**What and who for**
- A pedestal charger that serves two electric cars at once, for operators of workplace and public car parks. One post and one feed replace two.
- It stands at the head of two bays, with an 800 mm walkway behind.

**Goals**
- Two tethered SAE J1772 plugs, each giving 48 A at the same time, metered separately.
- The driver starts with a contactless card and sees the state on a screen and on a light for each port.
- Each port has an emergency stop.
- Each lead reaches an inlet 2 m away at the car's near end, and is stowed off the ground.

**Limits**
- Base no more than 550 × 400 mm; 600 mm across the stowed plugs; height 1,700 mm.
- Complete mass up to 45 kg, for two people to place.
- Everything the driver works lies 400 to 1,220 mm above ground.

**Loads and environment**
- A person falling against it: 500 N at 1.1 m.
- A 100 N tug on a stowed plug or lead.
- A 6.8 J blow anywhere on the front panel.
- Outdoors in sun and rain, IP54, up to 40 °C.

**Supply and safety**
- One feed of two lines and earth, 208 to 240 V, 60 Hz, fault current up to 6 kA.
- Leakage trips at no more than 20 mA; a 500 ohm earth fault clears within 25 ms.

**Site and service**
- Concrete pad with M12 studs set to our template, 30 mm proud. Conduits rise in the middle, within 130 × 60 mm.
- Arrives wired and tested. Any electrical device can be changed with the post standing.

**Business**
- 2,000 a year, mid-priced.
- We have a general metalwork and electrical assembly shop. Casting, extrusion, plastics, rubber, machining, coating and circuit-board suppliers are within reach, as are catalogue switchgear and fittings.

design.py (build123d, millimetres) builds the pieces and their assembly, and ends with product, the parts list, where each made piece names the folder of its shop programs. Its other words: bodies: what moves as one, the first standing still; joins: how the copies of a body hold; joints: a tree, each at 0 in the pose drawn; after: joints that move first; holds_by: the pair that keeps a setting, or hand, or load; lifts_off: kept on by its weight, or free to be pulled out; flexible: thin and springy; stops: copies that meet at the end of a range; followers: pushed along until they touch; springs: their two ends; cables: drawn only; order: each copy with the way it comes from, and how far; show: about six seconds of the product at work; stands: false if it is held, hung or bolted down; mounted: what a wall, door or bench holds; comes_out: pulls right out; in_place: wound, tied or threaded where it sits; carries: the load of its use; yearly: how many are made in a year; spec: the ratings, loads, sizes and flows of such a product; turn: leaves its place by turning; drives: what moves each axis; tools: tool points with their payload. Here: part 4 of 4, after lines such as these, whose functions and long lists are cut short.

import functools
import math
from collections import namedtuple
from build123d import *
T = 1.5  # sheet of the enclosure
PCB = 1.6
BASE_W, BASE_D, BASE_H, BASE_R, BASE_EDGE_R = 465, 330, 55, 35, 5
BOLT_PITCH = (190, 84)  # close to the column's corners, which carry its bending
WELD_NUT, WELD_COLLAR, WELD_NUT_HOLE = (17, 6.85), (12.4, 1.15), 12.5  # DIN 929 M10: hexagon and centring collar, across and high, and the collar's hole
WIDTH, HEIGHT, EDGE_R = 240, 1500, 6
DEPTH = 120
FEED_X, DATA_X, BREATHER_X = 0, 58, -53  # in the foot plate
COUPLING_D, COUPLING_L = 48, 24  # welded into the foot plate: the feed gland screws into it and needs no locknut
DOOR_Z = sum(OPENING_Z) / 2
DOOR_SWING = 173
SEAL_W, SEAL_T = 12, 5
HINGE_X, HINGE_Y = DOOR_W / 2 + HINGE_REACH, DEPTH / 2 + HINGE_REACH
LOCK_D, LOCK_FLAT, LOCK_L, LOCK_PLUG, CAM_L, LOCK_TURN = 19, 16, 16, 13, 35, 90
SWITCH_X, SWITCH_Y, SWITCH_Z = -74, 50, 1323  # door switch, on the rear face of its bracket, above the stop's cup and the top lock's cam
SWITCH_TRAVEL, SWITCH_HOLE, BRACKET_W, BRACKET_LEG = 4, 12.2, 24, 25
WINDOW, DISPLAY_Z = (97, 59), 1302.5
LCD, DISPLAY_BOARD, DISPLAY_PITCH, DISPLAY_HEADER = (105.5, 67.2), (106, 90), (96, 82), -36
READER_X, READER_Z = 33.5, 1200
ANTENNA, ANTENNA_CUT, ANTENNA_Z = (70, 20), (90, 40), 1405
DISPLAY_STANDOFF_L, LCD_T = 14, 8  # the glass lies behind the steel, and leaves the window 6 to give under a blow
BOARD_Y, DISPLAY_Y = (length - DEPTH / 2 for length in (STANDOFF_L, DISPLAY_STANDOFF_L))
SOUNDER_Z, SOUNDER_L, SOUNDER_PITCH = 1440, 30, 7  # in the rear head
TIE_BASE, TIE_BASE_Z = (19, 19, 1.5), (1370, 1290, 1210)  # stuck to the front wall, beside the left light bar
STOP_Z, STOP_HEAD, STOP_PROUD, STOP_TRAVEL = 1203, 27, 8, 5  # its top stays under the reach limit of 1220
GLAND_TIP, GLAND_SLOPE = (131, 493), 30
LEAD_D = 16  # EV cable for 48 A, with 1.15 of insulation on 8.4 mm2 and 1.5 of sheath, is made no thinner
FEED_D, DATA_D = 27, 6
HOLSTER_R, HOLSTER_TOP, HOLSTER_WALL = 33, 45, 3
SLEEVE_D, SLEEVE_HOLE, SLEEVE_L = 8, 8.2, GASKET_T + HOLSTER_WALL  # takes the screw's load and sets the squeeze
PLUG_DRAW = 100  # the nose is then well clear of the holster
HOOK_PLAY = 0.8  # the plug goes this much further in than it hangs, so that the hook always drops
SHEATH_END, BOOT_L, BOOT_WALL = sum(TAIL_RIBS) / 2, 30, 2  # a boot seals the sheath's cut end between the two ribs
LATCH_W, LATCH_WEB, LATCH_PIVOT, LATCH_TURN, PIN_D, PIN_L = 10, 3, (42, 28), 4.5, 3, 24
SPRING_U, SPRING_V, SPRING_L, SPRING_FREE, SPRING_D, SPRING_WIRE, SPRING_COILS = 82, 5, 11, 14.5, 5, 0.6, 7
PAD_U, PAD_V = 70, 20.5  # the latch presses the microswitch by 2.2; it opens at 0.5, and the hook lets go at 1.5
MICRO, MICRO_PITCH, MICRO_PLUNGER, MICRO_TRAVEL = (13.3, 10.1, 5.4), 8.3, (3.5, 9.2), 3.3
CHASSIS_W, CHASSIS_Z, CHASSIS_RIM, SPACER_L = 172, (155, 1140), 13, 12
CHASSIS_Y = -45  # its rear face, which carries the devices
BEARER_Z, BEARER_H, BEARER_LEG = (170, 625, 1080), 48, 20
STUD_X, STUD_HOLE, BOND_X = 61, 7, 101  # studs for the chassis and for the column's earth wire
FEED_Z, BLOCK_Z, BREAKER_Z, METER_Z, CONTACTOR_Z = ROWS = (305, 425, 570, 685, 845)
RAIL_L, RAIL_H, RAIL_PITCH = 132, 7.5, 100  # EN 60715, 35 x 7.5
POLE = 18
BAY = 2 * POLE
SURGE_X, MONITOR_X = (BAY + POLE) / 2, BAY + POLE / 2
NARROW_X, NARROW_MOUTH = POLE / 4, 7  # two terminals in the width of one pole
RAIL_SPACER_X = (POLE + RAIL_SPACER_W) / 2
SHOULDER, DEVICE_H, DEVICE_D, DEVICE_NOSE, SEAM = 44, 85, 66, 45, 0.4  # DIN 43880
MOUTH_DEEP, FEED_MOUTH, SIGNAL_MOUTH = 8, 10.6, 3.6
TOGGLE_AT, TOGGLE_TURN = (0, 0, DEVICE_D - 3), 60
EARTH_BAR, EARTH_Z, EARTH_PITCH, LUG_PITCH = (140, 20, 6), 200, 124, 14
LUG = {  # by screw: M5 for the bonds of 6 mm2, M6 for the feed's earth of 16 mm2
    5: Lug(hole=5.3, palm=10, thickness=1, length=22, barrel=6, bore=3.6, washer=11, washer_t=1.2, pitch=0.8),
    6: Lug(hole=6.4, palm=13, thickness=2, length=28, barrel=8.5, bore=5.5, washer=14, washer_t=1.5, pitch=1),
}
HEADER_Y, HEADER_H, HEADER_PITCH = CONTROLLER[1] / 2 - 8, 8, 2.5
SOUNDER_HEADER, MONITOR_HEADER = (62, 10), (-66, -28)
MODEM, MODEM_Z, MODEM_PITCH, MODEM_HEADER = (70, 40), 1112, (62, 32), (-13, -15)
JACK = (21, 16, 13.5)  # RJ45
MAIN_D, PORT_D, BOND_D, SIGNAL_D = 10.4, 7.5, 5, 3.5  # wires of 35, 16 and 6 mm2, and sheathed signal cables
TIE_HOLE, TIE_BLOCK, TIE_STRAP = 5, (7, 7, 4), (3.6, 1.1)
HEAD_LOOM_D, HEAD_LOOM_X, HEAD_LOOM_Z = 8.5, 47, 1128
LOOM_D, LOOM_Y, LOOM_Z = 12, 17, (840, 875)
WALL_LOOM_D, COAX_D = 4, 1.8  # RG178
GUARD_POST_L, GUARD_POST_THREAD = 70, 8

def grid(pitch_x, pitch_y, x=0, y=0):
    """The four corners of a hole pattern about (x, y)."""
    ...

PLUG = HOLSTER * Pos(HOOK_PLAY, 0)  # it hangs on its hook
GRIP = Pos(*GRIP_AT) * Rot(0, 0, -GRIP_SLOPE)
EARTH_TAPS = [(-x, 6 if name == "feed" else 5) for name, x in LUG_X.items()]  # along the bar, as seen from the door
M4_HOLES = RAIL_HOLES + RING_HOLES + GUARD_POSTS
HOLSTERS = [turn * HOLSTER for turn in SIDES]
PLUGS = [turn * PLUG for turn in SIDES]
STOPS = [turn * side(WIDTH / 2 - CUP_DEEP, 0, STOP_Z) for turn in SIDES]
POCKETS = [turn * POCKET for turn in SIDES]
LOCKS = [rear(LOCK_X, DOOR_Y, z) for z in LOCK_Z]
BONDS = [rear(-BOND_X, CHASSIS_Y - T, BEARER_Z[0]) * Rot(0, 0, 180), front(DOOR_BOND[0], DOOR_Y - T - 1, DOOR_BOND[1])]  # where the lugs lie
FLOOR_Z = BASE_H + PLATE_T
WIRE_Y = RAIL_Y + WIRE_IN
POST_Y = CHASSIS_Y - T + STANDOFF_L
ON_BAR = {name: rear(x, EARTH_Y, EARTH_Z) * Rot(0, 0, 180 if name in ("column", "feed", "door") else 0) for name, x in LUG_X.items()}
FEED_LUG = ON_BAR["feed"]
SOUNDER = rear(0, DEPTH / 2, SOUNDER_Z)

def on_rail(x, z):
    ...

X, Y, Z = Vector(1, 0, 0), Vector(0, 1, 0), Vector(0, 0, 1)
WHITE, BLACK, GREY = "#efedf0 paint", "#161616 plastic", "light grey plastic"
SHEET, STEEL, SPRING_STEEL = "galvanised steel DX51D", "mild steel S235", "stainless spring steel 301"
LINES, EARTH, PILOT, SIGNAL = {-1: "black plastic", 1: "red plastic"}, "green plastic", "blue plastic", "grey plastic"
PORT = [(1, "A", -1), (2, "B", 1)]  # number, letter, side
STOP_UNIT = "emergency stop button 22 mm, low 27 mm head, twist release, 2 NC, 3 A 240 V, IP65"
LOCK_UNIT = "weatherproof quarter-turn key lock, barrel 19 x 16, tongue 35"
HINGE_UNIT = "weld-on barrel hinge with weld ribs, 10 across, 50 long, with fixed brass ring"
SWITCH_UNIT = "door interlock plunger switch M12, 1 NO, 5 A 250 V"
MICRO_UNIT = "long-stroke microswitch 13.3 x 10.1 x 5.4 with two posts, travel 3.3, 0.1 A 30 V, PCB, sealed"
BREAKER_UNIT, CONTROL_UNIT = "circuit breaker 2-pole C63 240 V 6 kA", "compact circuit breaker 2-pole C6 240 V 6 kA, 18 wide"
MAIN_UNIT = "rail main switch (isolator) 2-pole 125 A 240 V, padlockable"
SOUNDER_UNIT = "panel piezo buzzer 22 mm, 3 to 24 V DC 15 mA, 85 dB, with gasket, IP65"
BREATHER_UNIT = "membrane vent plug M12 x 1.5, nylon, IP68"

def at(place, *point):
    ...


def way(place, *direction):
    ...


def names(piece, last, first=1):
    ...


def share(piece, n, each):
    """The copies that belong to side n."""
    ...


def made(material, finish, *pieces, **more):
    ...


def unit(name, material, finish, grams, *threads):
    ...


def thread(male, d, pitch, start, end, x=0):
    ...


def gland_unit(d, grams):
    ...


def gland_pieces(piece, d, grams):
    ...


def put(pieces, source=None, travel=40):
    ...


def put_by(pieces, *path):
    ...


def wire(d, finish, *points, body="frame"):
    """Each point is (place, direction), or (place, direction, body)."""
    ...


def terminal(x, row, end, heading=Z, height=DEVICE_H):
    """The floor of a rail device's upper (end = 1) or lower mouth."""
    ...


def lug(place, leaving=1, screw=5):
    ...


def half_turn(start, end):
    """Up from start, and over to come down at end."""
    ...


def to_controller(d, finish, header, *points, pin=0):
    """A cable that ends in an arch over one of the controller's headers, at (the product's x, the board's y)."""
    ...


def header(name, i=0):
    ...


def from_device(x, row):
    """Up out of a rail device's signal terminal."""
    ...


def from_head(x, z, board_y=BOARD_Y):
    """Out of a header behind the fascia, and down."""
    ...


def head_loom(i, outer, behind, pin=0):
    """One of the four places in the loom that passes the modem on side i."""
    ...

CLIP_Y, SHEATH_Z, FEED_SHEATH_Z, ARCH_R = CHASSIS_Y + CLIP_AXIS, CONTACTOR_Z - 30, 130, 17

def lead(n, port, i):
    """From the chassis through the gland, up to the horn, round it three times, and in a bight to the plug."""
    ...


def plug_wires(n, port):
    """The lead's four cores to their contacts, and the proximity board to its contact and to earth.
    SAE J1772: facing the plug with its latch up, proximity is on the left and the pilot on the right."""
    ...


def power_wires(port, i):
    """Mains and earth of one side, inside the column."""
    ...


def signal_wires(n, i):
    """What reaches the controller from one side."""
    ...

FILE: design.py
def monitor_wires():
    """The earth monitor's two lines, from the control breaker down through a spacer, its own earth, and its contact."""
    top, bottom = (BREAKER_Z + end * DEVICE_H / 2 for end in (1, -1))

    def sense(line):
        start, channel_y, x = (line * (NARROW_X - 2.2), WIRE_Y - 2.2), WIRE_Y - 17 + 2 * line, MONITOR_X + line * NARROW_X
        return wire(2.4, LINES[line], ((*start, top - MOUTH_DEEP), Z), *half_turn((*start, top), (RAIL_SPACER_X, channel_y, top)),
                    ((RAIL_SPACER_X, channel_y, bottom), -Z), (((RAIL_SPACER_X + x) / 2, channel_y + 4, bottom - 24), (4, 1, -3)),
                    ((x, WIRE_Y, BLOCK_Z + DEVICE_H / 2), -Z), terminal(x, BLOCK_Z, 1, -Z))

    return [
        *[sense(line) for line in LINES],
        wire(BOND_D, EARTH, lug(ON_BAR["monitor"]), ((MONITOR_X + NARROW_X, WIRE_Y, FEED_Z - 25), Z), terminal(MONITOR_X + NARROW_X, BLOCK_Z, -1)),
        to_controller(SIGNAL_D, SIGNAL, (-MONITOR_HEADER[0], MONITOR_HEADER[1]), *from_device(MONITOR_X, BLOCK_Z),
                      *[((3 * POLE + 4, LOOM_Y - 5, z), Z) for z in (BREAKER_Z - 25, CONTACTOR_Z + 55)]),
    ]


def wall_wires():
    """The sounder's two wires and the antenna's lead, tied to the front wall."""
    wall_y, bearer_y = (y + TIE_BLOCK[2] + WALL_LOOM_D / 2 for y in (T - DEPTH / 2, CHASSIS_Y - T))

    def tied(x, y):
        return [((x - BOND_X, wall_y + y, z), -Z) for z in (TIE_BASE_Z[0] + 4, TIE_BASE_Z[-1] - 4)]

    return [
        *[to_controller(SIGNAL_D / 2, LINES[line], (-SOUNDER_HEADER[0], SOUNDER_HEADER[1]),
                        *[(at(SOUNDER, 0, line * SOUNDER_PITCH / 2, deep - SOUNDER_L), -Y) for deep in (MOUTH_DEEP, 0)],
                        ((-66, line * 3 - 36, SOUNDER_Z - 12), (-3, -2, -1)), *tied(line * SIGNAL_D / 4, 0.6),
                        *[((line * SIGNAL_D / 4 - BOND_X, bearer_y, BEARER_Z[2] + z), -Z) for z in (BEARER_H / 2, -4)], pin=line / 2) for line in LINES],
        wire(COAX_D, "black plastic", ((10 - ANTENNA[0] / 2, 1.4 - DEPTH / 2, ANTENNA_Z), (-2, 1, 0)), *tied(0, -1), ((-HEAD_LOOM_X, -48, CHASSIS_Z[1] + 16), X),
             ((-18, -27, MODEM_Z + 28), (2, 0, -3)), ((-10, POST_Y + PCB, MODEM_Z + 17), -Y)),
    ]


def sockets(n):
    """The contacts of plug n, each with its spring ring and O-ring."""
    fitted = (share(f"Power {piece}", n, 3) + share(f"Signal {piece}", n, 2) for piece in ("spring ring", "O-ring"))
    return list(zip([*share("Power contact", n, 2), f"Earth contact-{n}", *share("Signal contact", n, 2)], *fitted))


def plug_steps(n, port):
    plug = PLUGS[n - 1]
    back, up, out, tail = way(plug, *X), way(plug, *Y), way(plug, *Z), way(plug * GRIP, *X)
    return [
        *[{"group": socket, "steps": [put(socket), put(seal, -back), put(ring, -back)]} for socket, ring, seal in sockets(n)],
        {"group": f"insert {port}", "steps": [
            put(f"Plug nose-{n}"), put(f"Face seal-{n}", -back),
            *[put(f"@{socket}", back, 50) for socket, _, _ in sockets(n)],  # each crimped to its core, the earth to the proximity return too, with the retainer waiting on the wires
            put(f"Contact retainer-{n}", back), {**put(f"Crimp potting-{n}"), "in_place": "poured"}]},
        {"group": f"proximity {port}", "steps": [put([f"Microswitch-{n}", f"Microswitch plunger-{n}"]), put(f"Proximity board-{n}", -up)]},
        {"group": f"plug {port}", "steps": [
            put(f"Handle base-{n}"),
            *[put(piece, out, 60) for piece in (f"@insert {port}", f"Sheath boot-{n}", f"@proximity {port}", f"Latch pin-{n}", f"Latch-{n}", f"Latch spring-{n}", f"Handle cover-{n}")],
            put(share("Handle screw", n, 4), out),
            put(f"Grip-{n}", tail, 90),  # boot, grip and relief wait on the lead from before the crimping
            put(f"Bend relief-{n}", tail),
            put(f"Clamp half-{2 * n}", -out), put(f"Clamp half-{2 * n - 1}", out),
            put(f"Clamp screw-{2 * n}", -out), put(f"Clamp screw-{2 * n - 1}", out)]},
        put(f"@plug {port}", back, 80),  # the latch turns on its pin as it rides over the lug
    ]


def rail_steps(n, i):
    """One side's devices."""
    return [put(pieces, X * i, 110) for pieces in (
        [f"Surge protector-{n}", f"Terminal block-{n}", f"Energy meter-{n}", f"Pilot terminal-{n}", f"Rail spacer-{n}"], [f"Port breaker-{n}", f"Port breaker toggle-{n}"],
        f"Earth terminal-{n}", [f"Contactor-{n}"] + (["Earth monitor-1"] if i > 0 else []), share("End stop", n, 5))]


TOGGLES = [("breaker A", "Port breaker", 1, on_rail(-BAY, BREAKER_Z)), ("breaker B", "Port breaker", 2, on_rail(BAY, BREAKER_Z)),
           ("control breaker", "Control breaker", 1, on_rail(0, BREAKER_Z)), ("main switch", "Main switch", 1, on_rail(0, FEED_Z))]
UNLOCKED = {f"lock {n}": LOCK_TURN for n in (1, 2, 3)}

product = {
    "name": "Dual-port pedestal AC EV charger",
    "yearly": 2000,
    "pieces": {
        **made(STEEL, "hot-dip zinc steel", "Anchor plate", "Saddle", "Gusset"),
        **made(SHEET, WHITE, "Base cover", "Anchor hatch", "Column", "Rear head", "Rear sill", "Switch bracket", "Chassis bearer", "Door"),
        **made("steel DC01", WHITE, "Base end", "Arch", "Stop cup", "Gland pocket"),
        **made(STEEL, WHITE, "Foot plate"),
        **made(SHEET, "zinc steel", "Mounting plate"),
        **made("copper ETP", "tin", "Earth bar", threads=[thread(False, screw, LUG[screw].pitch, 0, EARTH_BAR[2], x) for x, screw in EARTH_TAPS]),
        **made("PC V0", "clear", "Touch guard", "Display window"),
        **made("PC V0", "#1c1c1c plastic", "Fascia"),
        **made("foam", "black foam", "Fascia tape"),
        **made("PC V0", "#858588 plastic", "Light bar"),
        **made("FR4", "green", "Controller board", "Reader board", "Light board", "Proximity board"),
        **made("ASA", BLACK, "Holster"),
        **made("foam", "black foam", "Holster gasket"),
        **made("silicone", "red rubber", "Face seal"),
        **made("cast polyurethane", BLACK, "Crimp potting"),
        **made(SPRING_STEEL, "stainless steel", "Power spring ring", "Signal spring ring", flexible=True),
        **made(SPRING_STEEL, "stainless steel", "Latch spring"),
        **made("PBT-GF30 V0", BLACK, "Plug nose", "Contact retainer"),
        **made("copper CuCr1Zr", "silver", "Power contact", "Earth contact"),  # the fingers need bar that is bought age-hardened, with a yield of 350 MPa
        **made("phosphor bronze", "silver", "Signal contact"),
        **made("PC V0", BLACK, "Handle base", "Handle cover"),
        **made("PA6-GF30", BLACK, "Latch", "Clamp half", "Holster catch"),
        **made("TPE", "black rubber", "Grip", "Bend relief"),

        "Display": unit("4.3 inch colour TFT display module, serial, 5 V 1.5 W", "glass", "#2c3238 plastic", 95),
        "Modem": unit("4G and Ethernet modem module 5 V 2 W", "FR4", "#1d3f7a plastic", 25),
        "Antenna": unit("self-adhesive flat 4G antenna 70 x 20", "FR4", BLACK, 3),
        "Sounder": unit(SOUNDER_UNIT, "PA6", BLACK, 16, thread(True, 22, 1.5, 0, -13)),
        "Sounder nut": unit(SOUNDER_UNIT, "PA6", "grey plastic", 4, thread(False, 22, 1.5, 0, 6)),
        "Terminal block": unit("rail distribution terminal block 1-pole 160 A, 6 x 35 mm2", "PA6-GF30 V0", "grey plastic", 170),
        "Main switch": unit(MAIN_UNIT, "PA6-GF30 V0", GREY, 185),
        "Main switch toggle": unit(MAIN_UNIT, "PA6-GF30 V0", "red plastic", 5),
        "Surge protector": unit("surge protector type 2 1-pole 275 V 40 kA", "PA6-GF30 V0", GREY, 110),
        "Port breaker": unit(BREAKER_UNIT, "PA6-GF30 V0", GREY, 235),
        "Port breaker toggle": unit(BREAKER_UNIT, "PA6-GF30 V0", "blue plastic", 5),
        "Control breaker": unit(CONTROL_UNIT, "PA6-GF30 V0", GREY, 120),
        "Control breaker toggle": unit(CONTROL_UNIT, "PA6-GF30 V0", "blue plastic", 2),
        "Rail spacer": unit("ventilating spacer for 35 mm rail, 9 wide", "PA6 V0", GREY, 12),
        "Earth monitor": unit("rail earth monitoring relay 208-240 V 1 W, line to earth, 1 NO 5 A, 18 wide", "PC V0", GREY, 75),
        "Energy meter": unit("rail energy meter 1-phase 240 V 80 A, class 1, RS-485", "PC V0", GREY, 160),
        "Power supply": unit("rail power supply 100-240 V to 12 V 2.5 A 30 W, class II", "PC V0", "dark grey plastic", 120),
        "Contactor": unit("modular contactor 2-pole 63 A, coil 12 V DC 3 W, mirror contact", "PA6-GF30 V0", GREY, 260),  # with a bare coil: it must open within 13 ms on the board's suppressor
        "Earth terminal": unit("rail earth terminal 16 mm2", "PA6 V0", "#7fa62a plastic", 45),
        "Pilot terminal": unit("feed-through screw terminal for 35 mm rail, 6 wide, 4 mm2", "PA6 V0", "grey plastic", 9),
        "End stop": unit("screw end clamp for 35 mm rail", "PA6 V0", "grey plastic", 11),
        "DIN rail": unit(f"slotted DIN rail 35 x 7.5, EN 60715, {RAIL_L} long", "steel DC01", "zinc steel", 44),
        "Leakage sensor": unit("fluxgate residual current sensor 20 mA for AC and smooth DC, 5 V, window 20, with test winding of 12 turns", "PBT-GF30 V0", BLACK, 45),
        "Sheath boot": unit(f"adhesive-lined heat-shrink sleeve 24/6, {BOOT_L} long, with hot-melt insert for 4 cores", "LDPE", BLACK, 3),
        "Lead clip": unit(f"cushioned steel cable clip for {LEAD_D} mm, M5", "steel DC01", "zinc steel", 10),
        **dict.fromkeys(["Earth wire tie", "Head loom tie", "Data cable tie", "Sounder wire tie"],
                        {**unit("push-mount cable tie 3.6 x 110 with arrowhead for a 5 mm hole, nylon", "PA6", BLACK, 0.4), "flexible": True}),

        "Loom tie": {**unit("cable tie 3.6 x 140, nylon, 180 N", "PA6", BLACK, 0.4), "flexible": True},
        "Adhesive tie": unit("cable tie 3.6 x 100 on a self-adhesive base 19 x 19, nylon", "PA6", BLACK, 1),
        "Earth lug": unit("bare ring terminal 4 to 6 mm2, M5", "copper", "tin", 2.5),
        "Feed earth lug": unit("tubular crimp lug 16 mm2, M6", "copper", "tin", 8),
        "Stop button body": unit(STOP_UNIT, "PA6", BLACK, 14, thread(True, 22, 1.5, 0, -13)),
        "Stop button head": unit(STOP_UNIT, "PA6", "#d0262c plastic", 6),
        "Stop button nut": unit(STOP_UNIT, "PA6", "grey plastic", 4, thread(False, 22, 1.5, 0, 6)),
        "Stop button contacts": unit(STOP_UNIT, "PA6", "grey plastic", 28),
        "Door switch": unit(SWITCH_UNIT, "PBT-GF30", BLACK, 22, thread(True, 12, 1, 0, 12)),
        "Door switch plunger": unit(SWITCH_UNIT, "acetal (POM)", "red plastic", 2),
        "Door switch nut": unit(SWITCH_UNIT, "brass", "nickel", 1.3, thread(False, 12, 1, 0, 3)),
        "Microswitch": unit(MICRO_UNIT, "pbt", BLACK, 0.5),
        "Microswitch plunger": unit(MICRO_UNIT, "pbt", "red plastic", 0.01),
        **gland_pieces("Lead gland", 25, 18), **gland_pieces("Data gland", 16, 6),
        "Feed gland": gland_unit(40, 66),
        "Feed coupling": unit(f"weld-in half coupling M40 x 1.5, {COUPLING_D} across, {COUPLING_L} long", STEEL, WHITE, 90, thread(False, 40, 1.5, 0, COUPLING_L)),
        "Breather": unit(BREATHER_UNIT, "PA6", BLACK, 3, thread(True, 12, 1.5, 0, -10)),
        "Breather nut": unit(BREATHER_UNIT, "PA6", BLACK, 1, thread(False, 12, 1.5, 0, 5)),
        "Hinge pin half": unit(HINGE_UNIT, STEEL, WHITE, 19.6),
        "Hinge socket half": unit(HINGE_UNIT, STEEL, WHITE, 11.2),
        "Lock barrel": unit(LOCK_UNIT, "zinc", "chrome", 18, thread(True, LOCK_D, 1, 0, -LOCK_L)),
        "Lock cam": unit(LOCK_UNIT, "zinc", "zinc steel", 24),
        "Lock nut": unit(LOCK_UNIT, STEEL, "zinc steel", 3.2, thread(False, LOCK_D, 1, 0, 3)),
        "Door seal": unit(f"self-adhesive soft EPDM foam sealing strip {SEAL_W} x {SEAL_T}", "foam", "black foam", 25),
        "Power O-ring": {"bought": "ORING 5.5x1", "material": "silicone", "finish": "red rubber"},
        "Signal O-ring": {"bought": "ORING 2.5x1", "material": "silicone", "finish": "red rubber"},

        "Weld nut": unit("weld nut M10, DIN 929", STEEL, "zinc steel", 10, thread(False, 10, 1.5, 0, WELD_NUT[1])),
        **dict.fromkeys(["Chassis stud", "Column earth stud"], {"bought": "STUD M5x12"}),
        "Door earth stud": unit("weld stud M5 x 12, ISO 13918 PT, steel 4.8, copper plated", STEEL, "copper plated steel", 1.6, thread(True, 5, 0.8, 2, 12)),
        **dict.fromkeys(["Chassis nut", "Earth nut"], unit("serrated flange nut M5, class 8, zinc plated, DIN 6923", STEEL, "zinc steel", 1.8, thread(False, 5, 0.8, 0, 5))),
        "Earth bar spacer": unit("round spacer M5 x 12, bore 5.3, outside 10, brass", "brass", "nickel", 5.7),
        "Foot bolt": {"bought": "ISO4762 M10x25"},
        "Foot washer": {"bought": "ISO7089 M10"},
        **dict.fromkeys(["Head standoff", "Chassis standoff"], {"bought": "STANDOFF M3x8"}),
        "Display standoff": {"bought": f"STANDOFF M3x{DISPLAY_STANDOFF_L}"},
        **dict.fromkeys(["Hatch nut", "Holster nut", "Clinch nut M5"], {"bought": "CLINCH M5"}),
        "Clinch nut M4": {"bought": "CLINCH M4"},
        **dict.fromkeys(["Head screw", "Board screw"], {"bought": "ISO7045 M3x6"}),
        **dict.fromkeys(["Rail screw", "Sensor screw"], {"bought": "ISO7045 M4x8"}),
        "Guard post": unit(f"male-female hexagon standoff M4 x {GUARD_POST_L} + {GUARD_POST_THREAD}, 7 across flats, brass", "brass", "nickel", 25,
                           thread(True, 4, 0.7, 0, -GUARD_POST_THREAD), thread(False, 4, 0.7, GUARD_POST_L, GUARD_POST_L - GUARD_POST_THREAD - 1)),
        "Guard washer": {"bought": "ISO7089 M4"},
        "Guard screw": {"bought": "ISO7045 M4x10"},
        "Lug washer": unit("conical spring washer M5, DIN 6796, zinc flake", "spring steel", "zinc steel", 0.7),
        "Lug screw": {"bought": "ISO7045 M5x8"},
        "Feed lug washer": unit("conical spring washer M6, DIN 6796, zinc flake", "spring steel", "zinc steel", 1.4),
        "Feed lug screw": {"bought": "ISO7045 M6x10"},
        "Clip screw": {"bought": "ISO7045 M5x10"},
        "Earth bar screw": {"bought": "ISO7045 M5x25"},
        "Holster screw": unit("wafer-head socket screw M5 x 10, head 12 x 1.2, A2, black, thread precoated to lock and seal", "stainless steel 304", "blackened steel", 2.4, thread(True, 5, 0.8, 0, -10)),
        "Hatch screw": unit("wafer-head socket screw M5 x 10, head 12 x 1.2, A2", "stainless steel 304", "stainless steel", 2.4, thread(True, 5, 0.8, 0, -10)),
        "Holster sleeve": unit(f"round spacer M5 x {SLEEVE_L}, bore 5.3, outside {SLEEVE_D}, stainless", "stainless steel 304", "stainless steel", 1.1),
        **dict.fromkeys(["Handle screw", "Catch screw"], {"bought": "TAPPING 2.9x9.5", "material": "stainless steel 304"}),
        "Clamp screw": {"bought": "TAPPING 2.9x13", "material": "stainless steel 304"},
        "Latch pin": {"bought": f"ISO2338 {PIN_D}x{PIN_L}", "material": "stainless steel 304"},
    },
    "bodies": {
        "frame": ["Anchor plate-1"],
        "door": ["Door-1", "Door seal-1", *names("Hinge socket half", 3), *names("Lock barrel", 3), *names("Lock nut", 3), "Door earth stud-1", "Earth lug-9", "Earth nut-2"],
        "door plunger": ["Door switch plunger-1"],
        **{f"lock {n}": [f"Lock cam-{n}"] for n in (1, 2, 3)},
        **{name: [f"{piece} toggle-{n}"] for name, piece, n, _ in TOGGLES},
        **{f"stop {port}": [f"Stop button head-{n}"] for n, port, _ in PORT},
        **{f"plug {port}": [
            *[f"{piece}-{n}" for piece in ("Plug nose", "Earth contact", "Contact retainer", "Handle base", "Handle cover", "Latch pin", "Latch spring",
                                           "Microswitch", "Proximity board", "Grip", "Bend relief", "Face seal", "Crimp potting", "Sheath boot")],
            *[copy for piece in ("Power contact", "Signal contact", "Signal spring ring", "Signal O-ring", "Clamp half", "Clamp screw") for copy in share(piece, n, 2)],
            *share("Power spring ring", n, 3), *share("Power O-ring", n, 3), *share("Handle screw", n, 4),
        ] for n, port, _ in PORT},
        **{f"latch {port}": [f"Latch-{n}"] for n, port, _ in PORT},
        **{f"proximity {port}": [f"Microswitch plunger-{n}"] for n, port, _ in PORT},
    },
    "joins": [
        # Base frame: MIG fillets; the nuts are projection welded
        ["Saddle-1", "Anchor plate-1", "weld"],
        *[[gusset, other, "weld"] for gusset in names("Gusset", 4) for other in ("Saddle-1", "Anchor plate-1")],
        *[[nut, "Saddle-1", "weld"] for nut in names("Weld nut", 4)],
        # Cover, column and door: TIG seams, ground flush where they show and at the gutter's corners; the door's stud is shot onto a bared spot
        *[[end, "Base cover-1", "weld"] for end in names("Base end", 2)],
        *[["Column-1", piece, "weld"] for piece in ("Arch-1", "Rear head-1", "Rear sill-1", "Foot plate-1", "Switch bracket-1",
                                                    *names("Stop cup", 2), *names("Gland pocket", 2), *names("Chassis bearer", 3), *names("Hinge pin half", 3))],
        ["Arch-1", "Rear head-1", "weld"], ["Foot plate-1", "Rear sill-1", "weld"], ["Feed coupling-1", "Foot plate-1", "weld"],
        *[[piece, "Door-1", "weld"] for piece in ("Door earth stud-1", *names("Hinge socket half", 3))],
        *[[nut, f"Base end-{n}", "press"] for n in (1, 2) for nut in share("Hatch nut", n, 2)],
        *[[piece, "Column-1", "press"] for piece in names("Display standoff", 4) + names("Head standoff", 8) + names("Holster nut", 8)],
        *[[piece, "Mounting plate-1", "press"] for piece in names("Clinch nut M4", len(M4_HOLES)) + names("Clinch nut M5", 4) + names("Chassis standoff", 12)],
        *[[stud, f"Chassis bearer-{n}", "press"] for n in (1, 2, 3) for stud in share("Chassis stud", n, 2)],
        ["Column earth stud-1", "Chassis bearer-1", "press"],
        ["Door seal-1", "Door-1", "glue"],  # seal, tape and tie bases come self-adhesive
        *[[piece, "Fascia tape-1", "glue"] for piece in ("Column-1", "Fascia-1", "Antenna-1")],
        *[[piece, "Fascia-1", "glue"] for piece in ("Display window-1", *names("Light bar", 2))],  # light-cured cement on flange and edge
        *[[piece, f"DIN rail-{n}", "clamp"] for n in range(1, 6) for piece in (f"End stop-{n}", f"End stop-{n + 5}")],
        *[[tie, "Mounting plate-1", "snap"] for tie in names("Earth wire tie", 4) + names("Head loom tie", 2)],
        *[[f"Data cable tie-{n}", f"Chassis bearer-{n}", "snap"] for n in (1, 2, 3)],
        ["Sounder wire tie-1", "Chassis bearer-3", "snap"],
        *[[tie, "Column-1", "glue"] for tie in names("Adhesive tie", 3)],
        # Plugs: nose, retainer, latch pin and microswitch are shut in between the handle's halves
        *[join for n, _, _ in PORT for join in (
            [f"Proximity board-{n}", f"Microswitch-{n}", "solder"],
            # Grip and face seal are rubber stretched over their seats
            [f"Grip-{n}", f"Handle base-{n}", "press"], [f"Grip-{n}", f"Handle cover-{n}", "press"],
            [f"Face seal-{n}", f"Plug nose-{n}", "press"], *[[ring, socket, "snap"] for socket, ring, _ in sockets(n)])],
        # The resin bonds to the nose's back, to its well, and to collars and crimp barrels
        *[[f"Crimp potting-{n}", piece, "glue"] for n, _, _ in PORT for piece in (f"Plug nose-{n}", f"Contact retainer-{n}", *(socket for socket, _, _ in sockets(n)))],
    ],
    "joints": [
        {"name": "door", "type": "hinge", "on": "frame", "moves": "door", "at": [HINGE_X, HINGE_Y, DOOR_Z], "axis": -Z, "range": [0, DOOR_SWING], "after": UNLOCKED,
         "lifts_off": True},
        # The locks' wafers and the toggles' springs hold inside the bought units; the key is left out
        *[{"name": f"lock {n}", "type": "hinge", "on": "door", "moves": f"lock {n}", "at": lock.position, "axis": Y, "range": [0, LOCK_TURN],
           "holds_by": [f"Lock barrel-{n}", f"Lock cam-{n}"]} for n, lock in enumerate(LOCKS, 1)],
        {"name": "door plunger", "type": "slide", "on": "frame", "moves": "door plunger", "at": [SWITCH_X, SWITCH_Y, SWITCH_Z], "axis": Y, "range": [0, SWITCH_TRAVEL]},
        *[{"name": name, "type": "hinge", "on": "frame", "moves": name, "at": at(place, *TOGGLE_AT), "axis": -X, "range": [0, TOGGLE_TURN],
           "holds_by": [f"{piece}-{n}", f"{piece} toggle-{n}"]} for name, piece, n, place in TOGGLES],
        *[joint for (n, port, i), plug in zip(PORT, PLUGS) for joint in (
            {"name": f"stop {port}", "type": "slide", "on": "frame", "moves": f"stop {port}", "at": STOPS[n - 1].position, "axis": X * -i, "range": [0, STOP_TRAVEL],
             "holds_by": [f"Stop button body-{n}", f"Stop button head-{n}"]},  # the head also twists to let go
            # Beyond the nose's length the plug is free in the driver's hand, as far as its lead reaches
            {"name": f"plug {port}", "type": "slide", "on": "frame", "moves": f"plug {port}", "at": plug.position, "axis": way(plug, *X), "range": [-HOOK_PLAY, PLUG_DRAW],
             "comes_out": True, "after": {f"latch {port}": LATCH_TURN}, "holds_by": [f"Latch-{n}", f"Holster catch-{n}"]},
            {"name": f"latch {port}", "type": "hinge", "on": f"plug {port}", "moves": f"latch {port}", "at": at(plug, *LATCH_PIVOT), "axis": way(plug, *-Z), "range": [0, LATCH_TURN]},
            {"name": f"proximity {port}", "type": "slide", "on": f"plug {port}", "moves": f"proximity {port}", "at": at(plug, PAD_U, PAD_V), "axis": way(plug, *-Y),
             "range": [0, MICRO_TRAVEL]})],
    ],
    "stops": [
        {"joint": "door", "at": DOOR_SWING, "between": ["Door-1", "Column-1"]},
        *[stop for n, port, _ in PORT for stop in (
            {"joint": f"plug {port}", "at": -HOOK_PLAY, "between": [f"Handle base-{n}", f"Holster-{n}"]},
            {"joint": f"latch {port}", "at": 0, "between": [f"Latch-{n}", f"Handle base-{n}"]},
            {"joint": f"latch {port}", "at": LATCH_TURN, "between": [f"Latch-{n}", f"Handle base-{n}"]})],
    ],
    "followers": [
        {"joint": "door plunger", "between": ["Door switch plunger-1", "Door-1"], "toward": 1},
        *[{"joint": f"proximity {port}", "between": [f"Microswitch plunger-{n}", f"Latch-{n}"], "toward": -1} for n, port, _ in PORT],
    ],
    "springs": [{"copy": f"Latch spring-{n}", "from": [f"plug {port}", at(plug, SPRING_U, SPRING_V)], "to": [f"latch {port}", at(plug, SPRING_U, SPRING_V + SPRING_L)]}
                for (n, port, _), plug in zip(PORT, PLUGS)],
    # Supplies
    #   Feed: site panel, 240 V 60 Hz 96 A, 2 x 35 mm2 and earth, floor gland - 125 A main switch - two terminal blocks; its earth lands on the bar.
    #   Each port: 240 V 48 A, 16 mm2, blocks - 63 A breaker - meter - leakage sensor - contactor - lead (2 x 8.4 mm2, earth, pilot) - plug.
    #   Surge protectors: one from each block to the earth bar, 6 mm2.
    #   Control: blocks - 6 A breaker - power supply, 12 V 2.5 A - controller, which makes 5 V, 3.3 V and -12 V and is earthed by its standoffs.
    #   Earth monitor: 6 A breaker - monitor - a wire of its own to the earth bar; its contact is shut only while the feed's earth is sound.
    #   Proximity board: the car's 5 V, 10 mA, between the proximity and earth contacts.
    # Loads and inputs, each on a cable of its own to the controller
    #   Lower edge, from the middle outward: 12 V, pilot, leakage sensor (5 V) with its test winding, meter (RS-485), contactor coil (12 V 0.25 A) and mirror contact.
    #   Upper edge: display (5 V 0.3 A), door switch (left) or modem (right, 5 V 0.4 A), reader (3.3 V 0.1 A), light board (12 V 0.09 A), stop button.
    #   Left edge: sounder (5 V 15 mA). Right edge: the earth monitor's contact. The antenna hangs on the modem by a coaxial lead.
    #   The door switch, both contacts of both stop buttons and the earth monitor lie in series with both coils.
    #   A 500 ohm earth fault is cleared within 25 ms: 3.5 to trip, 13 for the contactor to open and 8.3 of arc.
    "cables": [
        *[lead(*port) for port in PORT],
        *[cable for n, port, i in PORT for cable in power_wires(port, i) + signal_wires(n, i) + plug_wires(n, port)],
        wire(FEED_D, "black rubber", ((FEED_X, 0, 0), Z), ((FEED_X, 0, FEED_SHEATH_Z), Z)),
        wire(PORT_D, EARTH, ((FEED_X, -7, FEED_SHEATH_Z), Z), lug(FEED_LUG, -1, 6)),
        wire(BOND_D, EARTH, lug(ON_BAR["column"]), ((-70, -16, 118), (-4, -1, 0)), lug(BONDS[0], -1)),
        wire(BOND_D, EARTH, lug(ON_BAR["door"]), ((56, -8, 140), (2, 1, 0)), ((92, 12, 188), Z), ((70, 42, 226), (-2, 3, 0)), (*lug(BONDS[1], -1), "door")),
        to_controller(SIGNAL_D, SIGNAL, header("display"), *from_head(0, DISPLAY_Z + DISPLAY_HEADER, DISPLAY_Y)[1:], ((24, -22, READER_Z - 10), (1, 0, -2)), *head_loom(1, -1, 1),
                      ((37, -8, MODEM_Z - 42), (-3, 1, -3))),
        *[to_controller(SIGNAL_D / 2, LINES[line], header("door"), ((SWITCH_X + line * 3, SWITCH_Y - T - 30, SWITCH_Z), -Y),
                        ((line - 44, -16, STOP_Z), -Z), *head_loom(-1, -1, 1, line / 2), pin=line / 2) for line in LINES],  # down past the stop's contacts
        to_controller(SIGNAL_D, SIGNAL, header("modem"), ((-MODEM_HEADER[0], POST_Y + PCB + HEADER_H, MODEM_Z + MODEM_HEADER[1]), Y),
                      ((12, -12, MODEM_Z - 28), (0, 1, -3))),
        *monitor_wires(),
        *wall_wires(),
        wire(DATA_D, "blue plastic", ((DATA_X, 0, 0), Z), ((DATA_X, 0, 85), Z),
             *[((BOND_X, CHASSIS_Y - T + TIE_BLOCK[2] + DATA_D / 2 - aside, z), Z) for z, aside in zip((BEARER_Z[0] - 5, GLAND_TIP[1], *BEARER_Z[1:]), (0, DATA_D, 0, 0))],
             *[((MODEM[0] / 2 + x, POST_Y + PCB + JACK[2] / 2, MODEM_Z), -X) for x in (20, -MOUTH_DEEP)]),
    ],
    "order": [
        put("Anchor plate-1"),
        {"group": "saddle", "steps": [put("Saddle-1"), put(names("Weld nut", 4), -Z, 60)]},
        put("@saddle", Z), put(names("Gusset", 4), Z, 60),
        *[{"group": f"end {n}", "steps": [put(f"Base end-{n}"), put(share("Hatch nut", n, 2), X * -i)]} for n, _, i in PORT],
        {"group": "cover", "steps": [put("Base cover-1"), *[put(f"@end {n}", X * i) for n, _, i in PORT]]},
        put("@cover", Z, 70),
        *[{"group": f"bearer {n}", "steps": [put(f"Chassis bearer-{n}"), put(share("Chassis stud", n, 2) + earth, -Y)]}
          for n, earth in ((1, ["Column earth stud-1"]), (2, []), (3, []))],
        {"group": "foot", "steps": [put("Foot plate-1"), put("Feed coupling-1", Z)]},
        {"group": "column", "steps": [
            put("Column-1"),
            put(names("Display standoff", 4) + names("Head standoff", 8), -Y),
            *[put(f"@bearer {n}", -Z, BEARER_Z[n - 1]) for n in (3, 2, 1)],
            *[put_by(pieces, X * -i * 80, Y * 150) for n, _, i in PORT for pieces in (share("Holster nut", n, 4), f"Stop cup-{n}", f"Gland pocket-{n}")],
            put_by("Switch bracket-1", X * 80, Y * 150),
            put("@foot", -Z), put(["Rear sill-1", "Rear head-1"], Y), put("Arch-1", Z, 130),
            put(names("Hinge pin half", 3), Y),
            put_by(["Feed gland-1", "Data gland-1"], Z * 100, Y * 150),
            put(["Data gland nut-1", "Breather-1"], -Z),
            put_by("Breather nut-1", Z * 100, Y * 150)]},
        put("@column", Z),
        *[put_by(f"{piece}-{n}", Z * 50, Vector(-x / 3, -y / 2), Z * 60, Y * 150) for piece in ("Foot washer", "Foot bolt") for n, (x, y) in enumerate(grid(*BOLT_PITCH), 1)],
        {"group": "fascia", "steps": [put("Fascia-1"), put(["Display window-1", *names("Light bar", 2)], Y), put("Fascia tape-1", Y)]},
        put("@fascia", -Y),
        put_by("Antenna-1", Y * 50, Z * -80, Y * 100),
        put("Display-1", Y, 150),
        put_by("Light board-1", Y * 40, X * 30, Y * 150),  # in beside the door switch's bracket, then behind it
        put(["Light board-2", *names("Reader board", 2)], Y, 150),
        put(names("Head screw", 12), Y, 150),
        put("Sounder-1", Y), put_by("Sounder nut-1", Y * -40, Z * -120, Y * 100),
        put_by(names("Adhesive tie", 3), X * 9, Y * 20, X * 60, Y * 60, Z * -40, Y * 80),
        {"group": "chassis", "steps": [
            put("Mounting plate-1"),
            put(names("Clinch nut M4", len(M4_HOLES)) + names("Clinch nut M5", 4) + names("Chassis standoff", 12), -Y),
            put(names("DIN rail", 5) + names("Leakage sensor", 2) + names("Earth bar spacer", 2), Y),
            put(names("Rail screw", 10) + names("Sensor screw", 4), Y, 70),
            put("Power supply-1", X, 110), *[put([f"{piece}-1", f"{piece} toggle-1"], X, 110) for piece in ("Main switch", "Control breaker")],
            *[step for n, _, i in PORT for step in rail_steps(n, i)],
            put(["Earth bar-1", "Controller board-1", "Modem-1"], Y),
            put(names("Earth bar screw", 2) + names("Board screw", 12) + names("Earth lug", 7) + ["Feed earth lug-1"], Y),
            put([*names("Lug washer", 7), "Feed lug washer-1"], Y),
            put([*names("Lug screw", 7), "Feed lug screw-1"], Y),
            put(names("Earth wire tie", 4) + names("Head loom tie", 2) + names("Guard post", 6), Y),
            {**put(names("Loom tie", 2)), "in_place": "tied"}]},
        put_by(names("Data cable tie", 3), Y * 10, X * -40, Y * 150), put_by("Sounder wire tie-1", Y * 10, X * 40, Y * 150),
        put("@chassis", Y, 150), put(names("Chassis nut", 6), Y, 150),
        *[put_by(piece, Y * 50, X * 40, Y * 100) for piece in ("Earth lug-8", "Earth nut-1")],
        *[step for n, port, i in PORT for step in (
            put([f"Stop button body-{n}", f"Stop button head-{n}"], X * i),
            *[put_by(f"{piece}-{n}", X * -i * 30, Y * 150) for piece in ("Stop button nut", "Stop button contacts")],
            put(f"Holster gasket-{n}", X * i), put(f"Holster-{n}", X * i),
            *[put(share(f"Holster {piece}", n, 4), X * i, 100) for piece in ("sleeve", "screw")],
            *[put(f"{piece}-{n}", way(PLUGS[n - 1], *X), 50) for piece in ("Holster catch", "Catch screw")],
            put(f"Lead gland-{n}", way(POCKETS[n - 1], *Z), 70),
            put_by(f"Lead gland nut-{n}", way(POCKETS[n - 1], 0, 0, -12), Z * 28, X * -i * 15, Y * 150),
            put(f"Lead clip-{n}", Y, 150), put(f"Clip screw-{n}", Y, 150),
            *plug_steps(n, port))],
        put_by(["Door switch-1", "Door switch plunger-1"], Y * -30, X * 40, Y * 150), put("Door switch nut-1", Y),
        put("Touch guard-1", Y, 80), put(names("Guard washer", 6), Y, 80), put(names("Guard screw", 6), Y, 80),
        {"group": "door", "steps": [
            put("Door-1"), put(names("Hinge socket half", 3), X), put("Door earth stud-1", -Y), put("Door seal-1", -Y),
            put(names("Lock barrel", 3), Y), put(names("Lock nut", 3), -Y), put(names("Lock cam", 3), -Y),
            put("Earth lug-9", -Y), put("Earth nut-2", -Y)]},
        {**put("@door", Z, 25), "turn": {"at": [HINGE_X, HINGE_Y, DOOR_Z], "axis": -Z, "angle": 100}},  # hung open and shut unlocked; the cams turn last
        # On site the charger is lowered whole over the anchors' studs, 30 proud, and their nuts go on through the hatches
        *[put(pieces, X * i) for n, _, i in PORT for pieces in (f"Anchor hatch-{n}", share("Hatch screw", n, 2))],
    ],
    "show": [
        {"move": {"latch A": LATCH_TURN, "latch B": LATCH_TURN}, "seconds": 0.4},
        {"move": {"plug A": PLUG_DRAW, "plug B": PLUG_DRAW}, "seconds": 1},
        {"light": True, "seconds": 0.5},
        {"move": {"stop A": STOP_TRAVEL, "stop B": STOP_TRAVEL}, "seconds": 0.4},
        {"move": {"plug A": 0, "plug B": 0}, "seconds": 0.8},
        {"move": {"latch A": 0, "latch B": 0, "stop A": 0, "stop B": 0}, "seconds": 0.3},
        {"move": UNLOCKED, "seconds": 0.5},
        {"move": {"door": 140}, "seconds": 1.5},
        {"move": {name: TOGGLE_TURN for name, *_ in TOGGLES}, "seconds": 0.6},
    ],
    "drives": [],  # everything is worked by hand
    "tools": [{"on": f"Holster-{n}", "at": at(holster, -20, HOLSTER_TOP), "payload_kg": 2.5} for n, holster in enumerate(HOLSTERS, 1)],  # a coiled lead on each horn
    "carries": [{"on": [f"Holster-{n}"], "newtons": 100} for n in (1, 2)],
    "stands": False,
    "mounted": ["Anchor plate-1"],
    "spec": {
        "size": [None, BASE_D, HEIGHT],
        "grams": 32000,
        "volts": 240, "amps": 96, "hz": 60, "watts": 23000, "ka": 6, "bil_kv": 4, "watts_lost": 75, "cooling": "AN", "ip": 54,
        "mates": [
            *[[f"Plug nose-{n}", "J1772 connector", plug.position, way(plug, *X)] for n, plug in enumerate(PLUGS, 1)],
            *[[f"Stop cup-{n}", "22 mm hole"] for n in (1, 2)], ["Rear head-1", "22 mm hole", SOUNDER.position, Y],
            *[[f"Gland pocket-{n}", "gland hole M25", pocket.position, way(pocket, *Z)] for n, pocket in enumerate(POCKETS, 1)],
            ["Feed gland-1", "gland M40", [FEED_X, 0, BASE_H + COUPLING_L], Z], ["Foot plate-1", "gland hole M16", [DATA_X, 0, FLOOR_Z], Z],
            ["DIN rail-2", "DIN rail"], ["Port breaker-1", "DIN foot"], ["Contactor-1", "DIN foot"], ["Feed earth lug-1", "lug M6"],
        ],
        "swap": {"pull": way(PLUG, *X), "grip": "Grip-2", "release": "latch B", "live": False, "tools": False},  # each plug, from its holster or the car
        "loads": [{"on": "Column-1", "newtons": 500, "way": Y, "at": [0, -DEPTH / 2, 1100]}],  # a person falls against it; more than a gale gives
    },
}
